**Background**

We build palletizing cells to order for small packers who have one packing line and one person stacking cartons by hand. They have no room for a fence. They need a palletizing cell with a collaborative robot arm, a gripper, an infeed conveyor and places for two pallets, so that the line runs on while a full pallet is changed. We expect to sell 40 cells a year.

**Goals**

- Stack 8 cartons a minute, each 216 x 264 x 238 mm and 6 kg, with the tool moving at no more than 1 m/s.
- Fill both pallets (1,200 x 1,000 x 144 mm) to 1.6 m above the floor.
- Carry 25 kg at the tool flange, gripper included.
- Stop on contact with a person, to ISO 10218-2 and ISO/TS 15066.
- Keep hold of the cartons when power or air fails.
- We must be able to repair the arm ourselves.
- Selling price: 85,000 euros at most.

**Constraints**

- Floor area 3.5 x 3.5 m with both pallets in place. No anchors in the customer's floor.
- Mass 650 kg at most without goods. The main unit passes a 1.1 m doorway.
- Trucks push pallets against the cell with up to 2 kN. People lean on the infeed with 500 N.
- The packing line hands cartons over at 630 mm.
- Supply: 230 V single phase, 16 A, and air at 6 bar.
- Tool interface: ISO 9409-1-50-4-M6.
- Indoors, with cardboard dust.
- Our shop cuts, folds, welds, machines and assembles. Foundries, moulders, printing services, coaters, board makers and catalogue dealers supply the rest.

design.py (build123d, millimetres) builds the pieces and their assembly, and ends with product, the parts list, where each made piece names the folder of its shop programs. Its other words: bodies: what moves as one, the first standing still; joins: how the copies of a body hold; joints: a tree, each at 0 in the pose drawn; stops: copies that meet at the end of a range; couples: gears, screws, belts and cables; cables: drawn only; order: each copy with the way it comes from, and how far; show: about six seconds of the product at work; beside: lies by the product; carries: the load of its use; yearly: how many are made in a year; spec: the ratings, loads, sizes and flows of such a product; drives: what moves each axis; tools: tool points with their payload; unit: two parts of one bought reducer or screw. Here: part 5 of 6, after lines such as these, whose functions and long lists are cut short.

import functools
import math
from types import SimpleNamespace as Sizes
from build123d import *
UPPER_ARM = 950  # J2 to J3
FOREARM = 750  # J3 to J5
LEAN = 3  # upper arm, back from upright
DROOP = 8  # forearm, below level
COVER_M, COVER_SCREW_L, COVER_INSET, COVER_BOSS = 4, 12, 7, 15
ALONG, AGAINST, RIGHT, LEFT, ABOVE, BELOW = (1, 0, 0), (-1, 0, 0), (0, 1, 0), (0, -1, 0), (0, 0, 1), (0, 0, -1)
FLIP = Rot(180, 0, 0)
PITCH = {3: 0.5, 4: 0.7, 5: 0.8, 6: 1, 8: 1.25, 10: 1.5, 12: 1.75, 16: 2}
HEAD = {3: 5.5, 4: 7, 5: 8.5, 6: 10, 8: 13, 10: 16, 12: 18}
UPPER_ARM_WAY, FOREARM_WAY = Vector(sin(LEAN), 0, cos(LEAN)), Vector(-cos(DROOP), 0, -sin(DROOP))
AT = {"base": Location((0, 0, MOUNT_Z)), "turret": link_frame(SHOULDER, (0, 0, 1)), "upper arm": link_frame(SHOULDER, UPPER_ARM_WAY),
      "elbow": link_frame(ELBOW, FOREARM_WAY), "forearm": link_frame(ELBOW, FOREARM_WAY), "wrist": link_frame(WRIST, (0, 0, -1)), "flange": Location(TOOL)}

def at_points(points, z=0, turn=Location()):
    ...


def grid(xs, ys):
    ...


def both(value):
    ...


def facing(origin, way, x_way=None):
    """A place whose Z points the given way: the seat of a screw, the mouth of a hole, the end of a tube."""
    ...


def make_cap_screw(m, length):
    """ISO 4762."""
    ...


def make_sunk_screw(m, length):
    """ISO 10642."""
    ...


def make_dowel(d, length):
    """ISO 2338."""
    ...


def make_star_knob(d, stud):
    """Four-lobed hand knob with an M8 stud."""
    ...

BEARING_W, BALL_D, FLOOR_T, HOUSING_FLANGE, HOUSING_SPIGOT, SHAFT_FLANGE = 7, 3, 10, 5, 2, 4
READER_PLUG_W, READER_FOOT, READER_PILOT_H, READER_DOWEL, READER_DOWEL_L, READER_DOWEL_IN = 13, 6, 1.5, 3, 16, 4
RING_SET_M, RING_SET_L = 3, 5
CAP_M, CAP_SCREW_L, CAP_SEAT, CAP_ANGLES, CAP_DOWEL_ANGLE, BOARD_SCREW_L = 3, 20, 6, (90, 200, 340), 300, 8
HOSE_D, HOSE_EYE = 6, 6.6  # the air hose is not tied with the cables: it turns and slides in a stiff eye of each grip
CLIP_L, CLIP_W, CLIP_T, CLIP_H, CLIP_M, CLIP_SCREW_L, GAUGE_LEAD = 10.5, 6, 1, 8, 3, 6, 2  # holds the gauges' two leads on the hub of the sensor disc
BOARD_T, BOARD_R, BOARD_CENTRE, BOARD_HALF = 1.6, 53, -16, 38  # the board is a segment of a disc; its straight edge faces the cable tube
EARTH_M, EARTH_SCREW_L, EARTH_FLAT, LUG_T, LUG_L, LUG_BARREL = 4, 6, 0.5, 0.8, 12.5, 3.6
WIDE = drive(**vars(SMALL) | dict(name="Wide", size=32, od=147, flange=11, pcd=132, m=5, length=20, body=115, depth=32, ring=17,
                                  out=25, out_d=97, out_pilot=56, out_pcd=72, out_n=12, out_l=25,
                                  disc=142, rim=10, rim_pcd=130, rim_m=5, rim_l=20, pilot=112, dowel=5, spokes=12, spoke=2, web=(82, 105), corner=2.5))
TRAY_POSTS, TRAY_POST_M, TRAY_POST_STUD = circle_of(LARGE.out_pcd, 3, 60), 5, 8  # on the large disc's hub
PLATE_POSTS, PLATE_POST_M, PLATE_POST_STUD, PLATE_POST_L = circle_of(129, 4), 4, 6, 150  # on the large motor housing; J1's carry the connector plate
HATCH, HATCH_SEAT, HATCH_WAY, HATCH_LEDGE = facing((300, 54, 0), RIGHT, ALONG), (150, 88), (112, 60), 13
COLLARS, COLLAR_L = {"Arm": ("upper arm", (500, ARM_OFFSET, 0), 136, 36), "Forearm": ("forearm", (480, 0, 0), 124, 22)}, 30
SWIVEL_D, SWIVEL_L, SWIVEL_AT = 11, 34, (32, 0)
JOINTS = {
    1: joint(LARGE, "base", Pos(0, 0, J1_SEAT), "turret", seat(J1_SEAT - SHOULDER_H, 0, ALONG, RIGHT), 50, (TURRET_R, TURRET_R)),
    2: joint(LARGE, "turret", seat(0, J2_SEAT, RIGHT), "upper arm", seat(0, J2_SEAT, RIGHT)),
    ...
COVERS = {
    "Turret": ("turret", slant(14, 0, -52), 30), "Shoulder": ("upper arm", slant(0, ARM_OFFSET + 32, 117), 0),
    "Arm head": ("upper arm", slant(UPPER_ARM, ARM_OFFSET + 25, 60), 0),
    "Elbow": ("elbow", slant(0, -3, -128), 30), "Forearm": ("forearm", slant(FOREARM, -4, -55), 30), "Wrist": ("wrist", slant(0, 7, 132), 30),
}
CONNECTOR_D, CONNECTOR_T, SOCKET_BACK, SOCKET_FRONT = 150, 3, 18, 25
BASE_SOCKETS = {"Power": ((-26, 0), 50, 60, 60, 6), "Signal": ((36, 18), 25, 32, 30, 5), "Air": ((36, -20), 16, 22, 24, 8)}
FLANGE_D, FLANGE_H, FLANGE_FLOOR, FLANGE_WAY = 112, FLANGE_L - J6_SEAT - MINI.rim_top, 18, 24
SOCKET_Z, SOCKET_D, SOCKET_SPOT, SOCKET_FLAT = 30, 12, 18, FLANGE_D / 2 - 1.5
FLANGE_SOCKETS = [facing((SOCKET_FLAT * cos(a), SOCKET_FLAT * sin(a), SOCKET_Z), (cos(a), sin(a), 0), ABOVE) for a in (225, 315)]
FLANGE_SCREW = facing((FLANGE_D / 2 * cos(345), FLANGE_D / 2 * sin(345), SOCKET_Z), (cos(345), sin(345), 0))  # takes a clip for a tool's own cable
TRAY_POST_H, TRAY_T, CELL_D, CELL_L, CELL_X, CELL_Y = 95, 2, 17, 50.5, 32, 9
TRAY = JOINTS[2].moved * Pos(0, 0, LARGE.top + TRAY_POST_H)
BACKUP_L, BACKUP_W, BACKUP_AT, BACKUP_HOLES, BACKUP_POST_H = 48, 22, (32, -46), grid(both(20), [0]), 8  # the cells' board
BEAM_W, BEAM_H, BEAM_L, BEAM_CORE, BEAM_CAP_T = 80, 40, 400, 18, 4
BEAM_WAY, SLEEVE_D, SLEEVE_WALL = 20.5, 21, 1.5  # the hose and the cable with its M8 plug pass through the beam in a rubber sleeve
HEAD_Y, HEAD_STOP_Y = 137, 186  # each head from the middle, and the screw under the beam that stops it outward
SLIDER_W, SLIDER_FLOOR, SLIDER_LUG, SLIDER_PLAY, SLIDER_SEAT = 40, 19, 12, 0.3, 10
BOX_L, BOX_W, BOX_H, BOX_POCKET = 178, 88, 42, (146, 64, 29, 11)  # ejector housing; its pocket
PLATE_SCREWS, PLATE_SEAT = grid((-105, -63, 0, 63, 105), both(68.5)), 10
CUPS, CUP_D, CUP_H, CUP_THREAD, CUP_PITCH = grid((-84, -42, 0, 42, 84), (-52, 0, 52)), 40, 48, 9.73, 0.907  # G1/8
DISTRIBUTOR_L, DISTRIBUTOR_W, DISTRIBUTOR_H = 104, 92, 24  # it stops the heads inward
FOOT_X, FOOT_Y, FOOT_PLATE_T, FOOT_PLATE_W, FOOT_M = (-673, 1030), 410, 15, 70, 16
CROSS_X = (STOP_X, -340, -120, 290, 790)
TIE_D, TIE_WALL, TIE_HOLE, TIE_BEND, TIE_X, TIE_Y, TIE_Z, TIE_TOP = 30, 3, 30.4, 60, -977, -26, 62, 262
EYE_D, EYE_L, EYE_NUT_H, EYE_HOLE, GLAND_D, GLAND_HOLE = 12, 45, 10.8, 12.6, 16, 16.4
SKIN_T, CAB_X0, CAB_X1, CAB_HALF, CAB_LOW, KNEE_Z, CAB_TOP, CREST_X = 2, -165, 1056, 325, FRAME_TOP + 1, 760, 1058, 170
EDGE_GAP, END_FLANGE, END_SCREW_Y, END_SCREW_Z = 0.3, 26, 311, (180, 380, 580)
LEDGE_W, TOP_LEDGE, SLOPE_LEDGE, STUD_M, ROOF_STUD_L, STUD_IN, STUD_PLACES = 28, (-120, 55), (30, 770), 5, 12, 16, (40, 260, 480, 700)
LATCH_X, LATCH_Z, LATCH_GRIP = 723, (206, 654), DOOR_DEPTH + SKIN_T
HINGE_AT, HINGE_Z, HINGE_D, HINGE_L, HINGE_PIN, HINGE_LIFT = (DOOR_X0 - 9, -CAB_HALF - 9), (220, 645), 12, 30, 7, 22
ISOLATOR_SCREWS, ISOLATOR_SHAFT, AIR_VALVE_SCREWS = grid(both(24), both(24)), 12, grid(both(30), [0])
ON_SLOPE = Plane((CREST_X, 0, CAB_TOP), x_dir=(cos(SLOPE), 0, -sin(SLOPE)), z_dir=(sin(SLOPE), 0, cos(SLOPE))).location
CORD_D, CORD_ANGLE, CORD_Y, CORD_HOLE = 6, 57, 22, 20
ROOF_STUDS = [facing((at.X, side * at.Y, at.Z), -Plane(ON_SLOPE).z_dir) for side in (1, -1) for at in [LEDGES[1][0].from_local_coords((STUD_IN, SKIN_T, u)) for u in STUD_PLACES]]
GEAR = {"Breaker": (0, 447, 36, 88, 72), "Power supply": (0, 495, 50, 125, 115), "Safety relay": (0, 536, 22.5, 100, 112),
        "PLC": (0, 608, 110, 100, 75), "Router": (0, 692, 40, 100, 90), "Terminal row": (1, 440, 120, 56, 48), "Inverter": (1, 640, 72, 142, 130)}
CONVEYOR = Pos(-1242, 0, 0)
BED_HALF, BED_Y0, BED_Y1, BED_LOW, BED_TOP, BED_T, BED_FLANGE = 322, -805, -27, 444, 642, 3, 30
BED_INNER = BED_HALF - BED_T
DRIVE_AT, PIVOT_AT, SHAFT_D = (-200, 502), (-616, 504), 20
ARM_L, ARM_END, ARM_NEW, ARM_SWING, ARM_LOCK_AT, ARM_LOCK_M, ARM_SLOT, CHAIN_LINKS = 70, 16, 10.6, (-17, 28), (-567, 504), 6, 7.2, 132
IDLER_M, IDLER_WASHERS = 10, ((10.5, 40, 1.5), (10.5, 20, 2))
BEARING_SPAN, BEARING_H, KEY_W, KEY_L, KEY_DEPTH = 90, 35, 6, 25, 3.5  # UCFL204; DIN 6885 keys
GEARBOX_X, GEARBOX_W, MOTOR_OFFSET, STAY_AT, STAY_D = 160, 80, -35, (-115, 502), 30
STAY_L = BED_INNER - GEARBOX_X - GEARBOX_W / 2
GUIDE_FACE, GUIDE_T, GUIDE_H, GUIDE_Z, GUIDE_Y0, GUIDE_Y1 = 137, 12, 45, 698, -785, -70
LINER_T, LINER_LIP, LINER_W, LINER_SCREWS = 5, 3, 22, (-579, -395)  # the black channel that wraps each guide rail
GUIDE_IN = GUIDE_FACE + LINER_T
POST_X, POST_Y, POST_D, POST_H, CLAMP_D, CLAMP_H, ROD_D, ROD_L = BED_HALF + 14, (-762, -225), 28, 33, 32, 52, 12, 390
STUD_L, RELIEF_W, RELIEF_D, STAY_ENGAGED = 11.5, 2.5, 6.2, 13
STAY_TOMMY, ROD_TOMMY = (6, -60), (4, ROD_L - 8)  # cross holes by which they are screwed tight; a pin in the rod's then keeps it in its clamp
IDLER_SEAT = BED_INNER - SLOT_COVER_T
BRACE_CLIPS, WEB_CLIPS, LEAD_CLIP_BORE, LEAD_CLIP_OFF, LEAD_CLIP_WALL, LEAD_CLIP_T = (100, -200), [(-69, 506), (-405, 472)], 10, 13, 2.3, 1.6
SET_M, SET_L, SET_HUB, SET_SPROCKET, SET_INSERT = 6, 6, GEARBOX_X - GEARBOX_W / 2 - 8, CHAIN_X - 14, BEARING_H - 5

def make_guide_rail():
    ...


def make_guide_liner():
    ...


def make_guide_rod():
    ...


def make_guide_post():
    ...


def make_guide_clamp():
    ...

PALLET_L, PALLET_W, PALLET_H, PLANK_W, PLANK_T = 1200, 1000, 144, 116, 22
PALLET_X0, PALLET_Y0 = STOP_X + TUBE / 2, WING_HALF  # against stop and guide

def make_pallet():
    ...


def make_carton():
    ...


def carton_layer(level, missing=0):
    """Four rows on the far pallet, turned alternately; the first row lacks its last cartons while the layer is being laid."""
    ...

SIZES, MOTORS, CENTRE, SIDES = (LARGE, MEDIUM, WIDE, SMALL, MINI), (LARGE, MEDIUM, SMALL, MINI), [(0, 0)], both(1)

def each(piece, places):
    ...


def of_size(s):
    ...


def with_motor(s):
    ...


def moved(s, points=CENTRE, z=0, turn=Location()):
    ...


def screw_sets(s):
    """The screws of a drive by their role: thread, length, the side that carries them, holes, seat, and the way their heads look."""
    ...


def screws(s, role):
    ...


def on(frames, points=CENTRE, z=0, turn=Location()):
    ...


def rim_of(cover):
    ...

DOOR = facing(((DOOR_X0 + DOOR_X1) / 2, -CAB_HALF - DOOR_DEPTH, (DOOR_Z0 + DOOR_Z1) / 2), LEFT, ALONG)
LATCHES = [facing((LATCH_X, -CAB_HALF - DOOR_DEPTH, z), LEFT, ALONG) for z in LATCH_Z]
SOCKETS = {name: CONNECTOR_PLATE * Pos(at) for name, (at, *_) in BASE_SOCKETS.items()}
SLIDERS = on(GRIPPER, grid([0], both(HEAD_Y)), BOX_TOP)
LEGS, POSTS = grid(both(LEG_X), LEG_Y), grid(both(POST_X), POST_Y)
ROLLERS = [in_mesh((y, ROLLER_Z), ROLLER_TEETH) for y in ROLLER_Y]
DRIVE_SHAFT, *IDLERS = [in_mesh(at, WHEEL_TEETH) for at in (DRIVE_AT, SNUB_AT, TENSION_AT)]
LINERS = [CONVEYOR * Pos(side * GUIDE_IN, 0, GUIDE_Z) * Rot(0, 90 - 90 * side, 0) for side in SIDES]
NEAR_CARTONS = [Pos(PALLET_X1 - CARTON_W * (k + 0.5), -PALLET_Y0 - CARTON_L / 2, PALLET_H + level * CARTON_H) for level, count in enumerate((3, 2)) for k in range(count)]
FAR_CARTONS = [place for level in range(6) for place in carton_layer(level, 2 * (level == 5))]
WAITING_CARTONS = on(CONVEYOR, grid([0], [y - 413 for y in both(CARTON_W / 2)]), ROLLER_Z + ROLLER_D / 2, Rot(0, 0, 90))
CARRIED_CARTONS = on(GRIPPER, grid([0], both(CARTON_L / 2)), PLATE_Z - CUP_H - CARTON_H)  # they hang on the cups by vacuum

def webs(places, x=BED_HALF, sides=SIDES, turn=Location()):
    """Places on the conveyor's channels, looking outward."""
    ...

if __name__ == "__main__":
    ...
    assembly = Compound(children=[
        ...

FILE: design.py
        *each(make_guide_post(), on(CONVEYOR, POSTS, BED_TOP)),  # Guide post
        *each(make_guide_clamp(), on(CONVEYOR, POSTS, BED_TOP + POST_H)),  # Guide clamp
        *each(make_cap_screw(8, 45), on(CONVEYOR, POSTS, BED_TOP - BED_T, FLIP)),  # Post screw
        *each(make_star_knob(45, 25), on(CONVEYOR, POSTS, GUIDE_Z + ROD_D / 2 + 25)),  # Guide knob
        *each(make_guide_rod(), webs(grid(POST_Y, [GUIDE_Z]), GUIDE_IN + GUIDE_T)),  # Guide rod
        *each(make_dowel(ROD_TOMMY[0], 16), on(CONVEYOR, grid(both(GUIDE_IN + GUIDE_T + ROD_TOMMY[1]), POST_Y), GUIDE_Z - 8)),  # Rod pin
        *each(make_guide_rail(), on(CONVEYOR, grid(both(GUIDE_IN + GUIDE_T / 2), [0]), GUIDE_Z)),  # Guide rail
        *each(make_guide_liner(), LINERS),  # Guide liner
        *each(make_sunk_screw(4, 12), [place * facing((-LINER_T, y, 0), AGAINST) for place in LINERS for y in LINER_SCREWS]),  # Liner screw
        # Pallets and cartons
        *each(make_pallet(), at_points(grid([PALLET_X0], (-PALLET_Y0 - PALLET_W, PALLET_Y0)))),  # Pallet
        *each(make_carton(), CARRIED_CARTONS + WAITING_CARTONS + NEAR_CARTONS + FAR_CARTONS),  # Carton
    ])


# ---- Pieces ----
STEEL, SHEET, ALLOY, CAST, IRON = "mild steel S235", "steel DC01", "aluminium 6061-T6", "aluminium A356", "cast iron"
DARK, WHITE, BLUE, BLACK, GREEN = "#262c32 paint", "#f2f2f0 paint", "#1b2f6b paint", "#1c1c1e paint", "#52e01c plastic"
# The drives' parts are catalogue sizes, ordered with the hubs, threads and stack lengths that these joints need. Figures are N m, amperes and grams
# rated is the lesser of motor x ratio x efficiency (0.75 for the two large sizes, 0.65 for the small ones) and the reducer's largest average torque;
# peak is the reducer's repeated peak, and on J4 what its amplifier gives. Each brake, times the ratio, holds twice the rated torque or near it;
# the large one holds 1.5 times, as a harder stop of J2 could lift the cell's feet.
RATINGS = {
    "Large": Sizes(series="high-torque", rated=1090, peak=1530, motor=9.2, amps=10, brake=10, reducer=(8600, 2600, 1100), motor_g=(2040, 1170), brake_g=(1100, 35, 58),
                   bearing_g=26, tail_g=12, contacts=23),
    "Medium": Sizes(series="high-torque", rated=465, peak=800, motor=5.2, amps=6, brake=7, reducer=(4900, 1500, 600), motor_g=(1100, 720), brake_g=(750, 25, 38),
                    bearing_g=17, tail_g=7.5, contacts=23),
    "Wide": Sizes(series="standard", rated=104, peak=240, reducer=(3150, 930, 420)),
    "Small": Sizes(series="standard", rated=104, peak=157, motor=1.6, amps=2.5, brake=2, reducer=(1430, 420, 200), motor_g=(360, 200), brake_g=(250, 8, 26), bearing_g=13,
                   tail_g=3.5, contacts=8.5),
    "Mini": Sizes(series="standard", rated=40, peak=82, motor=0.65, amps=1.2, brake=0.8, reducer=(950, 280, 130), motor_g=(190, 90), brake_g=(200, 5, 23), bearing_g=11,
                  tail_g=3, contacts=8.5),
}


def made(material, finish, *names, **more):
    return {name: {"folder": name.lower().replace(" ", "_").replace("-", "_"), "material": material, "finish": finish, **more} for name in names}


def standard(what, *names, **more):
    return {name: {"bought": what, **more} for name in names}


def locked(what, *names):
    return standard(f"{what} with thread lock", *names)


def unit(what, material, finish, grams, **more):
    return {"bought": what, "material": material, "finish": finish, "grams": grams, **more}


def thread(m, z0, z1, points=CENTRE, male=False, pitch=None):
    return [{"male": male, "d": m, "pitch": pitch or PITCH[m], "from": [x, y, z0], "to": [x, y, z1]} for x, y in points]


def set_thread(z, outer):
    return [{"male": False, "d": SET_M, "pitch": PITCH[SET_M], "from": [0, outer / 2, z], "to": [0, SHAFT_D / 2, z]}]


def drive_screws(s, *roles):
    return {f"{s.name} {role} screw": {"bought": "ISO4762 M{}x{} with thread lock".format(*screw_sets(s)[role])} for role in roles}


def gear_pieces(s):
    r, n = RATINGS[s.name], s.name
    reducer = f"strain wave reducer, {r.series} hollow unit {s.size} with crossed roller output bearing, {s.ratio} to 1, {r.rated} N m"
    return {
        f"{n} reducer housing": unit(reducer, "alloy steel", "grey steel", r.reducer[0], threads=thread(s.can_m, -s.depth, s.can_l - s.depth, s.motor_holes)),
        f"{n} reducer output": unit(reducer, "bearing steel", "bright steel", r.reducer[1], threads=thread(s.out_m, s.out, s.out - s.out_l + s.hub - 3, s.out_holes)),
        f"{n} wave generator": unit(reducer, "alloy steel", "bright steel", r.reducer[2], threads=thread(s.in_m, s.input, s.input + s.in_l, s.in_holes)),
        f"{n} strain gauges": unit("two full bridges of bonded strain gauge elements 350 ohm", "polyimide and constantan", "amber plastic", round(s.web[1] / 200, 1)),
        f"{n} lip seal": unit(f"rotary lip seal, bore {s.disc}", "rubber NBR", "black rubber", round(s.disc / 20)),
        f"{n} cable bush": unit(f"flared cable bush for tube {s.tube}", "rubber EPDM", "black rubber", round(s.tube / 6)),
        **made("alloy steel 42CrMo4", "bright steel", f"{n} sensor disc"), **made("stainless steel 304", "stainless steel", f"{n} cable tube"),
        **drive_screws(s, "flange", "output", "rim"), f"{n} dowel": {"bought": f"ISO2338 {s.dowel}x{3 * s.dowel}"},
    }


def motor_pieces(s):
    r, n = RATINGS[s.name], s.name
    motor = f"frameless servo motor {s.stator} x {s.stack}, {r.motor} N m, 230 V {r.amps} A, with thermistor"
    bearing, tail = ["thin section ball bearing {} x {} x {}, sealed".format(*size) for size in ((s.bearing, s.bearing_od, BEARING_W), s.tail)]
    brake = f"spring-applied brake {r.brake} N m, 24 V, splined hub of bore {s.hub_seat} with two flats, with friction plate"
    code_ring = lambda bore, screw, grams: unit(f"code ring of an inductive encoder, bore {bore}", "aluminium with an etched track", "aluminium", grams, threads=[
        {"male": False, "d": RING_SET_M, "pitch": PITCH[RING_SET_M], "from": [0, s.ring_d / 2, screw.position.Z], "to": [0, bore / 2, screw.position.Z]}])
    return {
        f"{n} stator": unit(motor, "laminated silicon steel and copper", "copper", r.motor_g[0]),
        f"{n} rotor": unit(motor, "steel ring with neodymium magnets", "nickel", r.motor_g[1]),
        f"{n} bearing outer ring": unit(bearing, "bearing steel", "ground steel", r.bearing_g),
        f"{n} bearing inner ring": unit(bearing, "bearing steel", "ground steel", r.bearing_g),
        f"{n} tail bearing outer ring": unit(tail, "bearing steel", "ground steel", r.tail_g),
        f"{n} tail bearing inner ring": unit(tail, "bearing steel", "ground steel", r.tail_g),
        f"{n} brake body": unit(brake, STEEL, "zinc steel", r.brake_g[0], threads=thread(CAP_M, s.brake_back, s.brake_back + 7.5, s.cap_holes)),
        f"{n} brake disc": unit(brake, "disc with linings", "black linings", r.brake_g[1]), f"{n} brake hub": unit(brake, "steel", "bright steel", r.brake_g[2]),
        f"{n} motor encoder ring": code_ring(s.hub_seat, s.motor_set, round(0.21 * s.ring_d)),
        f"{n} output encoder ring": code_ring(s.tube, s.output_set, round(0.42 * s.ring_d)),
        f"{n} encoder reader": unit(f"reader of a dual inductive absolute encoder, bore {s.shaft_bore}, two screened channels, 19 bits, 3.3 V 0.4 W",
                                    "aluminium carrier with coils on FR4", "aluminium", round(0.5 * s.ring_d)),
        f"{n} harness grip": unit(f"slit cable grip, hole {s.tube + 2}, with its tie and a stiff eye for a hose of {HOSE_D}", "rubber EPDM", "black rubber", round(s.tube / 8)),
        f"{n} drive socket": unit(f"keyed, latched 10-way socket 600 V {r.contacts} A for motor, earth, brake, thermistor and screen", "PA6 V0", "black plastic",
                                  round(r.contacts * 0.9)),
        **made("steel C45", "blackened steel", f"{n} rotor shaft"), **made(ALLOY, "aluminium", f"{n} motor housing", f"{n} end cap"),
        **drive_screws(s, "shaft", "motor", "brake"),
    }


def base_socket(name, what, grams):
    return unit(what, "brass", "nickel", grams, threads=thread(BASE_SOCKETS[name][1], 0, SOCKET_BACK, male=True, pitch=1.5))


def socket_nut(name, grams):
    _, m, _, _, height = BASE_SOCKETS[name]
    return unit(f"gland lock nut M{m} x 1.5", "brass", "nickel", grams, threads=thread(m, 0, height, pitch=1.5))


CONTROLLER = "six-axis robot controller 230 V 2 kW with servo amplifiers, brake outputs, two-channel stop circuit and fan"
TABLET, LATCH = "tablet pendant 24 V with two-channel emergency stop", "quarter-turn latch M16 x 1.5, grip 22, stopped at both ends"
HINGE, ROLLER = "lift-off barrel hinge with welding lugs, barrel 12, 60 long", "conveyor roller 50 x 638 with sprocket 08B, 12 teeth, on ball bearings"
GEARMOTOR, SHAFT_BEARING = "worm gear motor 230 V three-phase 0.25 kW, 15 to 1, hollow shaft 20", "oval flanged bearing unit UCFL204, shaft 20"
CHAIN_IDLER = "idler sprocket 08B, 15 teeth, on a ball bearing with its stud"
GLAND_THREAD = thread(GLAND_D, 0, -12, male=True, pitch=1.5)
PIECES = {
    **made(STEEL, DARK, "Frame rail", "Plate bar", "Front tube", "End tube", "Cross tube", "Tube cap", "Door wing", "Far wing", "Wing cap", "Wing rib", "Foot plate",
           "Stop root", "Stop pad", "Stop flange", "Pallet stop", "Conduit", "Conveyor tie", "Tie plate", "Pedestal seat", "Floor plate", "Column", "Gusset",
           "Mounting plate", "Door sill", "Far sill", "Shelf", "Outer channel", "Drive channel", "Leg", "Leg brace", "Leg cheek", "Eye tab", "Slot cover", "Tension arm"),
    **made(STEEL, "#8e9092 paint", "End stop"), **made(STEEL, WHITE, "Door jamb"),
    **made(SHEET, WHITE, "Door side", "Far side", "Front wall", "Door"), **made(SHEET, BLUE, "Roof", "Roof filler"), **made(SHEET, BLACK, "Cradle"),
    **made(SHEET, DARK, "Chain guard", "Sprocket guard", "Shaft shield", "Bottom sheet"),
    **made("stainless steel 304", "stainless steel", "Deck", "Battery strap"),
    **made("galvanised steel DX51D", "zinc steel", "Switchgear plate", "Battery tray", "Connector plate"),
    **made(IRON, BLACK, "Base"), **made(CAST, WHITE, "Turret", "Upper arm", "Elbow", "Forearm", "Wrist", inside="cast aluminium"),
    **made("PA12", WHITE, *[f"{cover} cover" for cover in (*COVERS, "Hatch")]), **made("foam", "light grey foam", *[f"{cover} gasket" for cover in (*COVERS, "Hatch")]),
    **made("PA12", "#52e01c paint", "Base ring", "Elbow ring", "Wrist ring"), **made("PA12", GREEN, "Lamp lens"), **made("PA12", "black plastic", "Inner cover"),
    **made(ALLOY, "#2a2a2c paint", "Tool flange"), **made("FR4", "green", "Joint board", "Battery board"),
    **made(ALLOY, "anodised aluminium", "Adapter", "Slider", "Ejector housing", "Cup plate lid", "Cup plate", "Guide post"),
    **made("aluminium 6063-T6", "anodised aluminium", "Beam"),
    **made("foam", "black foam", "Cup plate gasket"), **made("steel C45", "bright steel", "Drive shaft"),
    **made(STEEL, "zinc steel", "Motor stay", threads=thread(8, -STAY_L - RELIEF_W, -STAY_L - STUD_L, male=True)),
    **made("acetal (POM)", "black plastic", "Chain strip", "Guide liner"),
    **made("stainless steel 303", "stainless steel", "Guide rod", threads=thread(8, -RELIEF_W, -STUD_L, male=True)),
    **made(ALLOY, DARK, "Guide rail", threads=[{"male": False, "d": m, "pitch": PITCH[m], "from": [-GUIDE_T / 2, y, 0], "to": [GUIDE_T / 2, y, 0]}
                                               for m, y in grid([8], POST_Y) + grid([4], LINER_SCREWS)]),
    **{name: piece for s in SIZES for name, piece in gear_pieces(s).items()}, **{name: piece for s in MOTORS for name, piece in motor_pieces(s).items()},
    **standard("ISO4032 M16", "Weld nut", "Foot nut"), **standard("ISO4035 M16x1.5", "Latch nut", "Gland nut", "Air socket nut"), **standard("ISO4032 M8", "Leg nut"),
    **standard("ISO4032 M12x1", "Eye nut"), **standard("ISO4035 M12x1", "Eye lock nut"), **standard("ISO10511 M4", "Strip nut"),
    **standard("STANDOFF M3x8", "Tray standoff"), **standard("ISO7089 M10", "Idler washer", finish="blackened steel"),
    **standard("ISO4032 M6", "Lead clip nut"), **standard("ISO7040 M6", "Arm nut"), **standard(f"ISO2338 {READER_DOWEL}x{READER_DOWEL_L}", "Reader dowel"),
    **standard("ISO4032 M10", "Bearing nut"), **standard("CLINCH M6", "Shelf nut", "End stop nut", "Receiver nut"),
    **standard("CLINCH M4", "Roof nut", "Fan nut", "Cradle nut", "Plate nut", "Tray nut", "Guard nut", "Shield nut", "Valve nut"),
    **standard(f"STUD M{STUD_M}x{ROOF_STUD_L}", "Roof stud", finish=BLUE),
    "Ledge nut": unit("serrated flange nut DIN6923 M5", "steel", "zinc steel", 1.8, threads=thread(STUD_M, 0, 5)),
    **locked("ISO7380 M4x8", "Roof screw", "Cam screw", "Cradle screw", "Switchgear screw", "Strap screw", "Guard screw", "Shield screw", "Valve screw",
             "Connector screw", "Clip screw"),
    **locked("ISO10642 M4x12", "Liner screw"), **locked("ISO10642 M10x20", "Tensioner screw"), **locked(f"ISO4762 M{CAP_M}x{CAP_SCREW_L}", "End cap screw"),
    **locked(f"ISO4762 M{CAP_M}x{BOARD_SCREW_L}", "Boss screw"), **locked(f"ISO4762 M{CLIP_M}x{CLIP_SCREW_L}", "Gauge clip screw"),
    **locked(f"ISO4026 M{RING_SET_M}x{RING_SET_L}", "Motor ring screw", "Output ring screw"), **locked(f"ISO4762 M{EARTH_M}x{EARTH_SCREW_L}", "Earth screw"),
    **standard("ISO7380 M4x12 with nylon patch", "Fan screw", "Isolator screw"), **standard("ISO7380 M4x12", "Strip screw"),
    **locked("ISO7380 M5x8", "Sill screw", "Tray screw"), **locked("ISO7380 M6x10", "Plate screw"),
    **locked("ISO7380 M6x12", "Controller screw", "End stop screw", "Receiver screw", "Brace screw", "Web screw"),
    **locked("ISO7380 M8x16", "Axle screw", "Stay screw"), **locked("ISO4762 M3x6", "Board screw"),
    **standard(f"ISO4762 M{COVER_M}x{COVER_SCREW_L}", "Cover screw", finish="stainless steel"),
    **locked("ISO4762 M4x16", "Cup plate screw"), **locked("ISO4762 M4x6", "Head stop screw"), **locked("ISO7380 M6x16", "Lid screw"),
    **locked("ISO4762 M4x30", "Ejector screw"),  # the lock also seals their threads, which open into the vacuum chamber
    **locked("ISO4762 M6x20", "Adapter screw", "Slider screw"), **locked("ISO4762 M6x75", "Beam screw"), **locked("ISO4762 M8x45", "Post screw"),
    **locked("ISO4762 M8x20", "Leg screw"), **locked("ISO4762 M10x25", "Bearing screw"), **locked("ISO7380 M10x25", "Idler screw"),
    **locked("ISO7380 M10x16", "Pivot screw"), **locked("ISO4762 M4x20", "Cord clamp screw"),
    **locked("ISO4762 M12x40", "Base screw"), **locked("ISO4762 M12x35", "Stop screw", "Pedestal screw"),
    "Lid seal": unit("bonded seal M6, 6.7 x 11 x 1, nitrile, 400 bar", "steel", "zinc steel", 0.4),
    "Arm bolt": unit("carriage bolt DIN603 M6 x 20", "steel", "zinc steel", 7, threads=thread(ARM_LOCK_M, -6, -20, male=True)),
    "Lead clip": unit(f"P-clip {LEAD_CLIP_BORE} mm, band 12 wide, rubber-lined steel, M6", "steel", "zinc steel", 7),
    "Gauge clip": unit(f"cable tie mount M3 with rubber sleeve and tie, for two leads of {GAUGE_LEAD}", "stainless steel", "stainless steel", 2),
    "Cord clamp": unit(f"saddle cable clamp with rubber insert, cord {CORD_D}, two M4", "aluminium", "aluminium", 13),
    "Air swivel": unit(f"in-line rotary push-in fitting on ball bearings, tube {HOSE_D} to tube {HOSE_D}, 10 bar", "brass", "nickel", 18),
    "Tension washer": unit("large or penny washer M10, 40 x 1.5, zinc steel", "steel", "zinc steel", 14),
    **locked(f"ISO4026 M{SET_M}x{SET_L}", "Set screw"), **standard("ISO2338 8x20", "Base dowel"),
    "Adapter dowel": unit("diamond locating pin, head 6, shank 4", "hardened steel", "ground steel", 3),
    "Frame foot": unit("levelling foot M16 x 63, base 80, with rubber pad, 1000 kg", "steel", "zinc steel", 420, threads=thread(FOOT_M, 22, 85, male=True)),
    "Conveyor foot": unit("levelling foot M16 x 128, base 90, with rubber pad, 1000 kg", "steel", "zinc steel", 580, threads=thread(FOOT_M, 22, 150, male=True)),
    "Leg insert": unit("threaded tube insert 60 x 60 x 4, M16", "PA6-GF30", "black plastic", 130, threads=thread(FOOT_M, -5, 30)),
    "Roof plug": unit("rubber hole plug 20", "rubber EPDM", "black rubber", 8),
    "Cord grommet": unit("slit rubber grommet, hole 20, cord 6", "rubber EPDM", "black rubber", 3),
    "Roof seal": unit("V-ring for shaft 235", "rubber NBR", "black rubber", 60),
    "Controller seal": unit("self-adhesive foam tape 9 x 6", "foam EPDM", "black foam", 10),
    **{f"{name} collar": unit(f"slit foam collar {outer} x {bore} x {COLLAR_L}", "foam PU", "dark grey foam", round(outer / 10)) for name, (*_, outer, bore) in COLLARS.items()},
    "Earth lug": unit("toothed ring terminal M4 for 2.5 mm2", "copper", "tin", 1),
    "Power socket": base_socket("Power", "keyed bulkhead socket M50 x 1.5, 54 ways, 400 V 23 A, with leading earth", 260),
    "Signal socket": base_socket("Signal", "keyed bulkhead socket M25 x 1.5, 19 ways, 24 V 4 A", 60),
    "Air socket": base_socket("Air", "bulkhead push-in fitting M16 x 1.5, tube 8 to tube 6", 50),
    "Power socket nut": socket_nut("Power", 58), "Signal socket nut": socket_nut("Signal", 12),
    "Connector post": unit(f"hexagon spacer M4 x {PLATE_POST_L} with stud", "steel", "zinc steel", 50,
                           threads=thread(PLATE_POST_M, 0, -PLATE_POST_STUD, male=True) + thread(PLATE_POST_M, PLATE_POST_L, PLATE_POST_L - 8)),
    "Tube bush": unit(f"rubber end bush for a tube of bore {TIE_D - 2 * TIE_WALL}", "rubber EPDM", "black rubber", 2),
    "Trunk bush": unit("slit rubber cable bush, hole 70, bore 62", "rubber EPDM", "black rubber", 18),
    "Flange seal": unit(f"slit sealing insert {FLANGE_WAY}, holes for {SWIVEL_D} and 3.5", "rubber NBR", "black rubber", 5),
    "Door seal": unit("self-adhesive foam tape 9 x 6", "foam EPDM", "black foam", 20),
    "Cell pad": unit("self-adhesive foam pad 12 x 9 x 1.5", "foam EPDM", "black foam", 0.1),
    "Hinge pin": unit(HINGE, STEEL, WHITE, 35), "Hinge barrel": unit(HINGE, STEEL, WHITE, 22),
    "Latch housing": unit(LATCH, "zinc die-cast", BLACK, 55, threads=thread(GLAND_D, 0, 0.5 - LATCH_GRIP, male=True, pitch=1.5)),
    "Latch insert": unit(LATCH, "zinc die-cast", "chrome", 14, threads=thread(4, -LATCH_GRIP - 3, 8 - LATCH_GRIP)),
    "Latch cam": unit("latch cam 30, square 6", "steel", "zinc steel", 17),
    "Cable gland": unit("cable gland M16 x 1.5", "PA6", "black plastic", 9, threads=GLAND_THREAD),
    "Air inlet": unit("bulkhead push-in fitting M16 x 1.5, tube 8", "brass", "nickel", 45, threads=GLAND_THREAD),
    "Filter fan": unit("filter fan 24 V 4 W, 55 m3/h", "ABS V0", "#f2f2f0 plastic", 420),
    "Controller": unit(CONTROLLER, "steel sheet and electronics", "#2a2a2c paint", 20000), "Controller fan guard": unit(CONTROLLER, "steel wire", "grey steel", 40),
    "Controller switch": unit(CONTROLLER, "PA6", "#d2201a plastic", 20), "Controller lock": unit(CONTROLLER, "zinc die-cast", "chrome", 20),
    "Pendant": unit(TABLET, "PC-ABS", "#202022 plastic", 1450), "Pendant screen": unit(TABLET, "touch display", "#101012 plastic", 90),
    "Stop collar": unit(TABLET, "PA6", "#f2c200 plastic", 10), "Stop button": unit(TABLET, "PA6", "#d2201a plastic", 12),
    "Top-hat rail": unit("top-hat rail EN 60715, 35 x 7.5 x 380", "steel", "zinc steel", 130),
    "Isolator": unit("isolator switch for panel mounting, two poles, 230 V 25 A", "PA6 V0", "light grey plastic", 220, threads=thread(4, -SKIN_T, -SKIN_T - 12, ISOLATOR_SCREWS)),
    "Isolator handle": unit("isolator handle on its plate, for three padlocks", "PA6", "#d2201a plastic", 38),
    "Breaker": unit("circuit breaker with residual current trip 30 mA type F, two poles, 230 V C16 fuse", "PA6 V0", "light grey plastic", 240),
    "Power supply": unit("rail power supply 230 V to 24 V 5 A", "aluminium", "aluminium", 620),
    "Safety relay": unit("safety relay 24 V, two channels", "PA6 V0", "#f2c200 plastic", 190),
    "PLC": unit("PLC 24 V 6 W, 14 inputs, 10 outputs, Ethernet", "PC-ABS", "dark grey plastic", 420),
    "Router": unit("Ethernet switch and service router 24 V 4 W", "aluminium", "dark grey paint", 300),
    "Terminal row": unit("terminal blocks 2.5 mm2, 20 ways, with earth terminals on the rail", "PA6 V0", "grey plastic", 260),
    "Inverter": unit("frequency inverter 230 V 0.37 kW with safe torque off", "PC-ABS", "dark grey plastic", 800),
    "Air unit": unit("air unit 6 bar: filter, backflow regulator with gauge, pressure switch 24 V", "aluminium", "light grey paint", 760),
    "Air valve": unit("lockable shut-off and exhaust valve G1/4, 10 bar, with a non-return valve in its inlet", "aluminium", "light grey paint", 260),
    "Air receiver": unit("air receiver 5 l, 16 bar, with drain", "stainless steel", "stainless steel", 3600),
    "Earth stud": unit("flanged earth stud M6 x 14 for welding, with ring terminal and nuts", STEEL, "copper", 8),
    "Flange socket": unit("capped M12 socket, 4 ways, 24 V 2 A", "brass", "nickel", 14, threads=thread(SOCKET_D, 0, -10, male=True, pitch=1)),
    "Lamp strip": unit("LED strip 24 V 2 W, green, self-adhesive", "silicone", GREEN, 8),
    "Tray post": unit("hexagon spacer M5 x 95 with stud", "steel", "zinc steel", 42,
                      threads=thread(5, 0, -TRAY_POST_STUD, male=True) + thread(5, TRAY_POST_H, TRAY_POST_H - 10)),
    "Backup cell": unit("primary lithium cell CR17505, 3 V 2.4 Ah, with thermal fuse, leads and keyed plug", "steel", "#c8c8c8 plastic", 26),
    "Distributor": unit("RS-485 input and output module 24 V 3 W, with a manifold for two air ways", "aluminium", "anodised aluminium", 280),
    "Ejector": unit("multi-stage vacuum ejector with non-return valve, normally open supply valve and blow-off valve 24 V 2 W, vacuum switch and face seal",
                    "PA6-GF30", "black plastic", 150),
    "Beam sleeve": unit(f"rubber cable sleeve {SLEEVE_D} x {SLEEVE_WALL} x {BEAM_H}", "rubber EPDM", "black rubber", 4),
    "Beam cap": unit("end cap for profile 80 x 40", "PA6", "#b9d0e6 plastic", 12),
    "Slot nut": unit("slot nut M8, slot 8", "steel", "zinc steel", 11, threads=thread(8, -1, -10.3)),
    "Slider knob": unit("star knob 45, stud M8 x 22", "PA6-GF30", "black plastic", 28, threads=thread(8, 0, -22, male=True)),
    "Guide knob": unit("star knob 45, stud M8 x 25", "PA6-GF30", "black plastic", 29, threads=thread(8, 0, -25, male=True)),
    "Suction cup": unit("bellows suction cup 40 mm, 2.5 folds, G1/8 male with flow check valve, 42 N", "rubber NBR on a brass fitting", "#14682f rubber", 20,
                        threads=thread(CUP_THREAD, 0, 7.5, male=True, pitch=CUP_PITCH)),
    "Roller": unit(ROLLER, "steel", "zinc steel", 1250),
    "Roller axle": unit(ROLLER, "steel", "bright steel", 750, threads=[t for z in both(1) for t in thread(8, z * BED_INNER, z * (BED_INNER - 16))]),
    "Chain": unit(f"roller chain 08B-1, simplex, {CHAIN_LINKS} pitches", "steel", "grey steel", 1160),
    "Key": unit(f"parallel key DIN6885 A {KEY_W} x {KEY_W} x {KEY_L}", "steel C45", "bright steel", 7),
    "Drive sprocket": unit("sprocket 08B-1, 15 teeth, bore 20 with keyway", "steel C45", "blackened steel", 300, threads=set_thread(SET_SPROCKET, 42)),
    "Gearmotor": unit(GEARMOTOR, "aluminium", "#9a9da0 paint", 7200,
                      threads=thread(8, GEARBOX_X + GEARBOX_W / 2, GEARBOX_X + GEARBOX_W / 2 - 16, [(STAY_AT[0] - DRIVE_AT[0], 0)])),
    "Gearmotor hub": unit(GEARMOTOR, "steel", "bright steel", 420, threads=set_thread(SET_HUB, 35)),
    "Shaft bearing housing": unit(SHAFT_BEARING, "cast iron", "light grey paint", 380),
    "Shaft bearing insert": unit(SHAFT_BEARING, "bearing steel", "bright steel", 80, threads=set_thread(SET_INSERT, 30)),
    "Idler": unit(CHAIN_IDLER, "steel", "zinc steel", 170),
    "Idler stud": unit(CHAIN_IDLER, "steel", "zinc steel", 65, threads=thread(IDLER_M, IDLER_SEAT, IDLER_SEAT - 16)),
    "Photo eye": unit("photoelectric sensor M12 x 1 with background suppression, 24 V 0.5 W", "brass", "nickel", 30,
                      threads=thread(EYE_D, 0.5 - BED_T, EYE_L, male=True, pitch=1)),
    "Rod pin": unit("coiled spring pin 4 x 16", "stainless spring steel", "stainless steel", 1),
    "Guide clamp": unit("clamp head for rod 12", "PA6-GF30", "black plastic", 55, threads=thread(8, 0, 13) + thread(8, CLAMP_H, GUIDE_Z - BED_TOP - POST_H)),
    "Pallet": unit("block pallet 1200 x 1000", "pine", "#c9a68a paint", 24000, prop=True),
    "Carton": unit("filled carton 216 x 264 x 238", "card", "#c99a62 paint", 6000, prop=True),
}


# ---- Bodies, joins and joints ----
def copies(name, count, first=1):
    return [f"{name}-{k}" for k in range(first, first + count)]


def ones(*names):
    return [f"{name}-1" for name in names]


IN_EVERY_JOINT = {"Joint board": 1, "Boss screw": 4, "End cap screw": len(CAP_ANGLES), "Reader dowel": 1, "Motor ring screw": 1,
                  "Output ring screw": 1, "Earth lug": 1, "Earth screw": 1, "Gauge clip": 1, "Gauge clip screw": 1}


def of_joint(number, part):
    """The copies of one part of a drive that belong to one joint."""
    if part in IN_EVERY_JOINT:
        return copies(part, IN_EVERY_JOINT[part], (number - 1) * IN_EVERY_JOINT[part] + 1)
    j, role = JOINTS[number], part.removesuffix(" screw")
    s, kin = (j.size, of_size(j.size)) if f"{j.size.name} {part}" in gear_pieces(j.size) else (j.size.motor, with_motor(j.size.motor))
    count = len(screw_sets(s)[role][3]) if role != part else 1
    return copies(f"{s.name} {part}", count, [k is j for k in kin].index(True) * count + 1)


def parts(number, *names):
    return [copy for name in names for copy in of_joint(number, name)]


def of_cover(cover):
    return ones(f"{cover} gasket", f"{cover} cover") + copies("Cover screw", 6, 6 * [*COVERS, "Hatch"].index(cover) + 1)


def housed(number):
    return parts(number, "reducer housing", "stator", "motor housing", "bearing outer ring", "brake body", "encoder reader", "end cap", "harness grip", "drive socket",
                 "tail bearing outer ring", "flange screw", "motor screw", "brake screw", "Joint board", "Boss screw", "End cap screw",
                 "Reader dowel", "Earth lug", "Earth screw")


def driven(number):
    return parts(number, "reducer output", "output encoder ring", "cable tube", "cable bush", "sensor disc", "strain gauges", "lip seal", "output screw", "rim screw",
                 "dowel", "tail bearing inner ring", "Output ring screw", "Gauge clip", "Gauge clip screw")


def of_head(k, name):
    return copies(name, HEAD_PIECES[name], (k - 1) * HEAD_PIECES[name] + 1)


def joined(kind, *pairs):
    """Each pair is two copies, or a list of copies and one copy, or two lists that go together."""
    lists = [[[c] if isinstance(c, str) else c for c in pair] for pair in pairs]
    return [[a, b, kind] for first, second in lists for a, b in zip(first, second * len(first) if len(second) == 1 else second)]


def twice(names, times=2):
    return [name for name in names for _ in range(times)]


def hinge(name, parent, child, place, **more):
    return {"name": name, "type": "hinge", "on": parent, "moves": child, "at": xyz(place.position), "axis": xyz(Plane(place).z_dir), **more}


def slide(body, parent, place, way, low, high, **more):
    return {"name": body, "type": "slide", "on": parent, "moves": body, "at": xyz(place.position), "axis": list(way), "range": [low, high], **more}


def taken_away(body, parent, place, way, travel):
    return slide(body, parent, place, way, 0, travel, loose=True)


def xyz(v):
    return [round(c, 5) for c in Vector(v)]


HEAD_PIECES = {"Slider": 1, "Slider screw": 2, "Slot nut": 1, "Slider knob": 1, "Ejector housing": 1, "Ejector": 1, "Ejector screw": 2, "Cup plate lid": 1, "Lid seal": 4,
               "Lid screw": 4,
               "Cup plate gasket": 1, "Cup plate": 1, "Cup plate screw": len(PLATE_SCREWS), "Suction cup": len(CUPS)}
BACKUP_SCREWS = copies("Board screw", len(BACKUP_HOLES))
BATTERY = (ones("Battery tray", "Battery strap", "Inner cover",
                "Battery board") + BACKUP_SCREWS + copies("Tray standoff", 2) + copies("Tray post", 3) + copies("Tray screw", 3) + copies("Tray nut", 4)
           + copies("Strap screw", 4) + copies("Backup cell", 2) + copies("Cell pad", 4))
CARRIED, WAITING, NEAR, FAR = copies("Carton", 2), copies("Carton", 2, 3), copies("Carton", len(NEAR_CARTONS), 5), copies("Carton", len(FAR_CARTONS), 5 + len(NEAR_CARTONS))
LAYER = len(carton_layer(0))
BODIES = {
    "frame": [],
    "turret": ones("Turret", "Lamp lens", "Lamp strip") + of_cover("Turret") + driven(1) + housed(2),
    "upper arm": ones("Upper arm", "Arm collar") + ["Air swivel-1"] + of_cover("Shoulder") + of_cover("Arm head") + BATTERY + driven(2) + housed(3),
    "elbow": ones("Elbow", "Elbow ring") + of_cover("Elbow") + driven(3) + housed(4),
    "forearm": ones("Forearm", "Forearm collar") + ["Air swivel-2"] + of_cover("Forearm") + of_cover("Hatch") + driven(4) + housed(5),
    "wrist": ones("Wrist", "Wrist ring") + of_cover("Wrist") + driven(5) + housed(6),
    "flange": ones("Tool flange", "Flange seal", "Clip screw", "Adapter", "Adapter dowel", "Beam", "Beam sleeve",
                   "Distributor") + copies("Flange socket", 2) + copies("Adapter screw", 4) + copies("Beam screw", 4)
    + copies("Beam cap", 2) + copies("Head stop screw", 2) + ["Air swivel-3"] + driven(6),
    **{f"head {k}": [copy for name in HEAD_PIECES for copy in of_head(k, name)] for k in (1, 2)},
    **{f"guide {k}": [f"Guide rail-{k}", f"Guide liner-{k}", *[copy for name in ("Guide rod", "Rod pin", "Liner screw") for copy in copies(name, 2, 2 * k - 1)]]
       for k in (1, 2)},
    **{f"J{n} rotor": parts(n, "wave generator", "rotor shaft", "shaft screw", "rotor", "bearing inner ring", "brake hub", "brake disc", "motor encoder ring",
                            "Motor ring screw") for n in JOINTS},
    "door": ones("Door") + ["Earth stud-3"] + copies("Hinge barrel", 2) + copies("Latch housing", 2) + copies("Latch nut", 2),
    **{f"latch {k}": [f"Latch insert-{k}", f"Latch cam-{k}", f"Cam screw-{k}"] for k in (1, 2)},
    "drive shaft": ones("Drive shaft", "Drive sprocket", "Gearmotor hub") + copies("Key", 2) + copies("Shaft bearing insert", 2) + copies("Set screw", 4),
    "idler": ["Idler-1"], "tensioner": ["Idler-2"], **{f"roller {k}": [f"Roller-{k}"] for k in range(1, len(ROLLERS) + 1)},
    "near pallet": ones("Pallet") + NEAR, **{f"carton {k}": [copy] for k, copy in enumerate(CARRIED + WAITING, 1)},
}
RAIL_PAIR, WINGS, CROSS_TUBES, SKINS = copies("Frame rail", 2), ones("Door wing", "Far wing"), copies("Cross tube", len(CROSS_X)), ones("Door side", "Far side")
END_TUBES = ones("Front tube", "End tube")

JOINS = [
    # MAG fillet welds on frame, pedestal, pallet stops and conveyor, TIG on the cabinet
    *joined("weld", *[(RAIL_PAIR, piece) for piece in END_TUBES + CROSS_TUBES + ones("Pedestal seat", "Bottom sheet")], (CROSS_TUBES[2:4], "Pedestal seat-1"),
            (copies("Tube cap", 6), twice(END_TUBES) + copies("Pallet stop", 2)), (CROSS_TUBES[:4], "Conduit-1"),
            ([END_TUBES[0], CROSS_TUBES[0], "Tie plate-1"], "Conveyor tie-1"),
            (WINGS, RAIL_PAIR), (copies("Wing cap", 4), WINGS * 2), (copies("Wing rib", 4), WINGS * 2), (copies("Wing rib", 4), RAIL_PAIR * 2),
            ("Plate bar-1", RAIL_PAIR[1]), (copies("Foot plate", 4), WINGS * 2), (copies("Foot plate", 4), RAIL_PAIR + ["Tube cap-3", "Tube cap-4"]),
            (copies("Stop root", 2), RAIL_PAIR), (copies("Stop pad", 2), copies("Stop root", 2)), (copies("Wing rib", 4), copies("Stop pad", 2) * 2),
            (copies("Pallet stop", 2), copies("Stop flange", 2)), (copies("Weld nut", 2), copies("Pallet stop", 2)),
            (ones("Floor plate", "Mounting plate") + copies("Gusset", 6), "Column-1"),
            (copies("Gusset", 6), "Floor plate-1"), (ones("Door sill", "Far sill"), RAIL_PAIR), ([*RAIL_PAIR, END_TUBES[1]], "Shelf-1"),
            (SKINS, "Front wall-1"), (copies("Hinge pin", 2) + ones("Door jamb"), "Door side-1"), (copies("Hinge barrel", 2), "Door-1"),
            (copies("Earth stud", 7), ones("Floor plate", "Door side", "Door", "Roof", "Outer channel", "Bottom sheet", "Far side")),
            (copies("Eye tab", 4), twice(ones("Outer channel")) + copies("Pallet stop", 2)), (copies("Eye nut", 4), copies("Eye tab", 4)),
            (copies("Leg nut", 8), twice(copies("Leg", 4))),
            (copies("Leg", 4), copies("Leg brace", 2) * 2), (copies("Leg cheek", 4), twice(ones("Outer channel", "Drive channel")))),
    # Self-clinching nuts, studs and standoffs are squeezed into the sheet, which flows into their groove; rubber, foam and ribbed plugs grip by their own spring
    *joined("press", (copies("Roof nut", 10), twice(SKINS, len(END_SCREW_Z)) + twice(ones("Front wall"), 4)), ("Trunk bush-1", "Column-1"),
            ("Flange seal-1", "Tool flange-1"), (copies("Fan nut", 4), "Front wall-1"), (copies("Valve nut", 2), "Far side-1"), (copies("Receiver nut", 4), "Bottom sheet-1"),
            (copies("Cradle nut", 4) + copies("Roof stud", len(ROOF_STUDS)) + ones("Roof plug", "Cord grommet"), "Roof-1"), ("Roof seal-1", "Base ring-1"),
            (copies("Shelf nut", 2), "Shelf-1"), (copies("End stop nut", 4), twice(ones("Outer channel", "Drive channel"))),
            (copies("Plate nut", 8), "Switchgear plate-1"), (copies("Tray nut", 4) + copies("Tray standoff", 2), "Battery tray-1"),
            (copies("Guard nut", 3), "Chain guard-1"), (copies("Guard nut", 2, 4), "Drive channel-1"), (ones("Arm collar", "Forearm collar"), ones("Upper arm", "Forearm")),
            (copies("Rod pin", 4), copies("Guide rod", 4)), (copies("Base dowel", 2), "Mounting plate-1"), ("Adapter dowel-1", "Adapter-1"),
            (copies("Beam cap", 2) + ones("Beam sleeve"), "Beam-1"), (copies("Shield nut", 2), "Sprocket guard-1"), (copies("Leg insert", 4), copies("Leg", 4)),
            (copies("Air swivel", 3), ones("Arm collar", "Forearm collar", "Flange seal")), (copies("Tube bush", 2), ones("Conduit", "Conveyor tie")),
            *[(parts(n, "bearing inner ring", "tail bearing inner ring", "dowel", "Reader dowel", "lip seal", "cable bush", "harness grip"),
               parts(n, "rotor shaft", "output encoder ring", "sensor disc", "brake body", "sensor disc", "cable tube", "end cap")) for n in JOINTS]),
    *joined("glue", ([END_TUBES[0], *CROSS_TUBES[:2]], "Deck-1"), (ones("Door seal", "Controller seal"), ones("Door side", "Roof")), (copies("Cell pad", 4), "Battery strap-1"),
            (ones("Base ring", "Elbow ring", "Wrist ring"), ones("Base", "Elbow", "Wrist")),
            (ones("Lamp lens", "Lamp strip"), ones("Turret cover", "Lamp lens")),
            *[(parts(n, "rotor", "stator", "cable tube", "strain gauges"), parts(n, "rotor shaft", "motor housing", "reducer output", "sensor disc")) for n in JOINTS]),
    *joined("snap", (ones(*GEAR), [f"Top-hat rail-{rail + 1}" for rail, *_ in GEAR.values()])),
    *joined("rests", ("Pendant-1", "Cradle-1"), (NEAR, ["Pallet-1"] * 3 + NEAR[:2]), (FAR[:LAYER], "Pallet-2"), (FAR[LAYER:5 * LAYER], FAR),
            (FAR[5 * LAYER:], FAR[4 * LAYER + 2:])),
]
# They are the bare arm's; in the cell the controller's zones keep links and gripper off the cabinet and off each other
AXES = {1: (180, 0, 80), 2: (180, LEAN, 80), 3: (270, DROOP + LEAN, 120), 4: (190, 0, 180), 5: (180, DROOP - 90, 180), 6: (225, 0, 180)}
DOOR_OPEN = -170.8
HEAD_IN, HEAD_OUT = HEAD_Y - (BOX_W + DISTRIBUTOR_L) / 2, HEAD_STOP_Y - HEAD[4] / 2 - HEAD_Y - SLIDER_W / 2
GUIDE_OUT = POST_X - POST_D / 2 - GUIDE_FACE - LINER_W
GUIDE_INWARD = GUIDE_IN + GUIDE_T + ROD_TOMMY[1] - ROD_TOMMY[0] / 2 - POST_X - CLAMP_D / 2
MOVES = [
    *[hinge(f"J{n}", "frame" if n == 1 else j.housing, j.driven, j.fixed, range=[-AXES[n][0] - AXES[n][1], AXES[n][0] - AXES[n][1]]) for n, j in JOINTS.items()],
    *[hinge(f"J{n} rotor", "frame" if n == 1 else j.housing, f"J{n} rotor", j.fixed) for n, j in JOINTS.items()],
    hinge("door", "frame", "door", Pos(*HINGE_AT, HINGE_Z[0]), range=[DOOR_OPEN, 0], after={"latch 1": 90, "latch 2": 90}, holds_by="hand", lifts_off=True),
    *[hinge(f"latch {k}", "door", f"latch {k}", place, range=[0, 90], holds_by=[f"Latch insert-{k}", f"Latch housing-{k}"]) for k, place in enumerate(LATCHES, 1)],
    hinge("conveyor", "frame", "drive shaft", DRIVE_SHAFT), *[hinge(name, "frame", name, place) for name, place in zip(("idler", "tensioner"), IDLERS)],
    *[hinge(f"roller {k}", "frame", f"roller {k}", place) for k, place in enumerate(ROLLERS, 1)],
    # Heads and guides are set to the carton's size and clamped by their knobs.
    *[slide(f"head {k}", "flange", place, way, -HEAD_IN, HEAD_OUT, holds_by=[f"Slot nut-{k}", "Beam-1"]) for k, place, way in zip((1, 2), SLIDERS, (LEFT, RIGHT))],
    *[slide(f"guide {k}", "frame", place, way, -GUIDE_OUT, GUIDE_INWARD, holds_by=[f"Guide knob-{2 * k}", f"Guide rod-{2 * k}"])
      for k, place, way in zip((1, 2), webs([(POST_Y[1], GUIDE_Z)], POST_X), (ALONG, AGAINST))],
    *[taken_away(f"carton {k}", "flange", place, BELOW, 300) for k, place in enumerate(CARRIED_CARTONS, 1)],
    taken_away("near pallet", "frame", NEAR_CARTONS[0], LEFT, PALLET_W),
    *[taken_away(f"carton {k}", "frame", place, ABOVE, 300) for k, place in enumerate(WAITING_CARTONS, 3)],
]


# ---- Order of assembly ----
def put(names, way=None, travel=100, **more):
    names = [names] if isinstance(names, str) else names
    return {"put": names, **({"from": xyz(way), "travel": travel} if way is not None else {}), **more}


def group(name, *steps):
    return {"group": name, "steps": list(steps)}


def out_of(place):
    return Plane(place).z_dir


def by_path(names, *moves):
    return put(names, path=[xyz(move) for move in moves])


def cartridge(n):
    """Reducer, motor, brake and encoder are built on the bench, go into their link as one, and are screwed to its seat; they come apart the same way.
    The cable tube's bond sets while the tail bearing centres it. The board is wider than the seats of J5 and J6, and follows there through the cover's opening."""
    j, front = JOINTS[n], out_of(JOINTS[n].fixed)
    length = round(j.size.top - j.size.board)
    fit = lambda *names: put(parts(n, *names), -front, length)
    board = [put(these, -front, 12) for these in (parts(n, "Joint board"), parts(n, "Boss screw")[:2])]
    late = j.size.board_x + BOARD_CENTRE + BOARD_R > j.size.body / 2
    return [group(f"J{n} stator", put(parts(n, "motor housing")), put(parts(n, "stator"), front, length + 20)),
            group(f"J{n} rotor", put(parts(n, "rotor shaft")), fit("rotor"), fit("bearing outer ring", "bearing inner ring")),
            group(f"J{n} ring", put(parts(n, "output encoder ring")), fit("tail bearing outer ring", "tail bearing inner ring")),
            group(f"J{n} cap", put(parts(n, "end cap")), fit("harness grip")),
            group(f"J{n} drive", put(parts(n, "reducer housing", "reducer output", "wave generator")), put(f"@J{n} rotor", -front, length), fit("shaft screw"),
                  put(f"@J{n} stator", -front, length + 20), fit("motor screw"), fit("brake body", "brake disc", "brake hub"), fit("brake screw"), fit("Reader dowel"),
                  put(parts(n, "cable tube"), front, length + 20), fit("motor encoder ring"), put(parts(n, "Motor ring screw"), out_of(j.fixed * j.size.motor_set), 50),
                  fit("encoder reader"), put(f"@J{n} ring", -front, 40), put(parts(n, "Output ring screw"), out_of(j.fixed * j.size.output_set), 50),
                  put(f"@J{n} cap", -front, 40), fit("End cap screw"), fit("drive socket"), put(parts(n, "Boss screw")[2:], -front, length),
                  *([] if late else board), *[put(parts(n, name), out_of(j.fixed * j.size.earth), 30) for name in ("Earth lug", "Earth screw")]),
            put(f"@J{n} drive", front, length + 30), put(parts(n, "flange screw"), front, 70), *(board if late else [])]


def sensor_unit(n):
    front = out_of(JOINTS[n].fixed)
    return group(f"J{n} disc", put(parts(n, "sensor disc")), *[put(parts(n, name), front, 30) for name in ("dowel", "strain gauges", "Gauge clip", "Gauge clip screw")],
                 put(parts(n, "lip seal"), -front, 30))


def collar_in(name, k, along, cover):
    """With its swivel, through a cover's opening and down the link."""
    length = {"Arm": UPPER_ARM, "Forearm": FOREARM}[name] - COLLARS[name][1][0]
    return [group(f"{name} collar", put(f"{name} collar-1"), put(f"Air swivel-{k}", along, 40)), by_path(f"@{name} collar", along * length, out_of(rim_of(cover)) * 200)]


def through_hatch(name, place):
    """Along the forearm to its hatch, and out."""
    at, hatch = (AT["forearm"].inverse() * place).position, HATCH.position
    return by_path(name, *[(AT["forearm"] * Pos(move)).position - AT["forearm"].position for move in ((hatch.X - at.X, 0, 0), (0, 10 - at.Y, -at.Z), (0, 2 * hatch.Y, 0))])


def from_doorway(name, at, first):
    """Off its seat, to the middle of the cabinet, and out."""
    return by_path(name, first, Vector(DOOR.position.X, -150, DOOR.position.Z) - at - first, (0, -CAB_HALF, 0))


def link_on(n, link, *first):
    """The sensor disc is screwed to the link, the link is set on the output, and the output screws go in through the cover's opening, or the hatch."""
    front, names = out_of(JOINTS[n].fixed), parts(n, "output screw", "cable bush")
    if n == 4:
        last = [through_hatch(name, place) for name, place in zip(names, screws(WIDE, "output")[1] + moved(WIDE, z=WIDE.top))]
    else:
        last = [put(names, front, {1: 330, 2: 330, 3: 260, 5: 220}[n])]
    return [sensor_unit(n), group(link, put(f"{link}-1"), *first, put(f"@J{n} disc", -front, 40), put(parts(n, "rim screw"), -front, 40)),
            put(f"@{link}", front, 60), *last]


def cover_on(cover):
    way, (gasket, cap, *screws) = out_of(AT["forearm"] * HATCH if cover == "Hatch" else rim_of(cover)), of_cover(cover)
    return [put(gasket, way, 120), put("@lamp cover" if cover == "Turret" else cap, way, 120), put(screws, way, 100)]


def head(k):
    mine, outward = functools.partial(of_head, k), RIGHT if k == 2 else LEFT
    return [group(f"head {k}", put(mine("Cup plate lid")),
                  *[put(mine(name), ABOVE, 70) for name in ("Ejector", "Ejector screw", "Ejector housing", "Slider", "Slider screw")],
                  *[put(mine(name), BELOW, 40) for name in ("Lid seal", "Lid screw", "Cup plate gasket", "Cup plate", "Cup plate screw", "Suction cup")]),
            put(mine("Slot nut"), outward), put(f"@head {k}", outward, 160), put(mine("Slider knob"), ALONG, 40), put(f"Head stop screw-{k}", BELOW, 12),
            put(f"Beam cap-{k}", outward, 30)]


def from_both(name, count, inward=False, first=1, travel=100):
    """Copies that come in pairs across the conveyor: the first half from -x, the second from +x."""
    return [put(copies(name, count // 2, first + k * count // 2), (side * (-1 if inward else 1), 0, 0), travel) for k, side in enumerate(SIDES)]


SLOPE_WAY, TRAY_WAY, J6_WAY = out_of(ON_SLOPE), out_of(TRAY), out_of(JOINTS[6].fixed)
ARM = group(
    "arm", put("Base-1"), put("Base ring-1", ABOVE), put("Roof seal-1", ABOVE), *cartridge(1), put(copies("Connector post", 4), BELOW),
    group("connectors", put("Connector plate-1"), put([f"{name} socket-1" for name in SOCKETS], BELOW), put([f"{name} socket nut-1" for name in SOCKETS], ABOVE)),
    put("@connectors", BELOW), put(copies("Connector screw", 4), BELOW),
    *link_on(1, "Turret"), *cartridge(2),
    *link_on(2, "Upper arm"), *collar_in("Arm", 1, UPPER_ARM_WAY, "Arm head"), *cartridge(3),
    *link_on(3, "Elbow", put("Elbow ring-1", FOREARM_WAY)), *cartridge(4),
    *link_on(4, "Forearm"), *collar_in("Forearm", 2, FOREARM_WAY, "Forearm"), *cartridge(5),
    *link_on(5, "Wrist", put("Wrist ring-1", J6_WAY)), *cartridge(6),
    sensor_unit(6), put("@J6 disc", J6_WAY), put(parts(6, "output screw", "cable bush"), J6_WAY),
    group("flange", put("Tool flange-1"), put("Flange seal-1", ABOVE), put("Air swivel-3", ABOVE)),
    put("@flange", J6_WAY), put(parts(6, "rim screw"), J6_WAY),
    *[put(f"Flange socket-{k}", out_of(place), 30) for k, place in enumerate(FLANGE_SOCKETS, 1)], put("Clip screw-1", out_of(FLANGE_SCREW), 30),
    put(copies("Tray post", 3), TRAY_WAY, 260),
    group("tray", put("Battery tray-1"), put(copies("Tray nut", 4) + copies("Tray standoff", 2), -TRAY_WAY, 30)),
    put("@tray", TRAY_WAY, 200), put(copies("Tray screw", 3), TRAY_WAY, 200), put(copies("Backup cell", 2) + ones("Inner cover", "Battery board"), TRAY_WAY, 200),
    group("strap", put("Battery strap-1"), put(copies("Cell pad", 4), -TRAY_WAY, 30)),
    put("@strap", TRAY_WAY, 200), put(copies("Strap screw", 4) + BACKUP_SCREWS, TRAY_WAY, 200),
    group("lamp cover", put("Turret cover-1"), put("Lamp lens-1", out_of(rim_of("Turret"))), put("Lamp strip-1", -out_of(rim_of("Turret")))),
    *[step for cover in (*COVERS, "Hatch") for step in cover_on(cover)])
ORDER = [
    put(RAIL_PAIR[1]), put(CROSS_TUBES, LEFT), put(RAIL_PAIR[0], LEFT), put("Conduit-1", AGAINST, 1000), put(END_TUBES[0], AGAINST), put(END_TUBES[1], ALONG),
    group("tie", put("Conveyor tie-1"), put("Tie plate-1", LEFT)), put("@tie", AGAINST, 250),
    put(["Tube cap-1", "Tube cap-3"], LEFT), put(["Tube cap-2", "Tube cap-4"], RIGHT), put(copies("Stop root", 2), ABOVE), put(copies("Stop pad", 2), ABOVE),
    put(WINGS, ABOVE), put(copies("Foot plate", 4) + copies("Wing rib", 4), BELOW), put(copies("Wing cap", 4), ABOVE),
    put(ones("Pedestal seat", "Door sill", "Far sill", "Plate bar"), ABOVE),
    group("bottom", put("Bottom sheet-1"), put(copies("Receiver nut", 4), BELOW, 30), put("Earth stud-6", ABOVE)), put("@bottom", ABOVE),
    group("shelf", put("Shelf-1"), put(copies("Shelf nut", 2), BELOW, 30)), put("@shelf", ABOVE),
    *[step for k, way in ((1, LEFT), (2, RIGHT)) for step in (
        group(f"eye {2 + k}", put(f"Eye tab-{2 + k}"), put(f"Eye nut-{2 + k}", AGAINST)),
        group(f"stop {k}", put(f"Pallet stop-{k}"), put(f"@eye {2 + k}", -Vector(way)), put(f"Stop flange-{k}", -Vector(way)), put(f"Weld nut-{k}", way),
              put(f"Tube cap-{4 + k}", way), put(f"Photo eye-{2 + k}", AGAINST), put(f"Eye lock nut-{2 + k}", AGAINST)),
        put(f"@stop {k}", way), put(copies("Stop screw", 4, 4 * k - 3), way))],
    group("frame feet", put(copies("Frame foot", 6)), put(copies("Foot nut", 6), ABOVE)), put("@frame feet", BELOW),
    put("Tube bush-1", ALONG, 15), put("Tube bush-2", ABOVE),
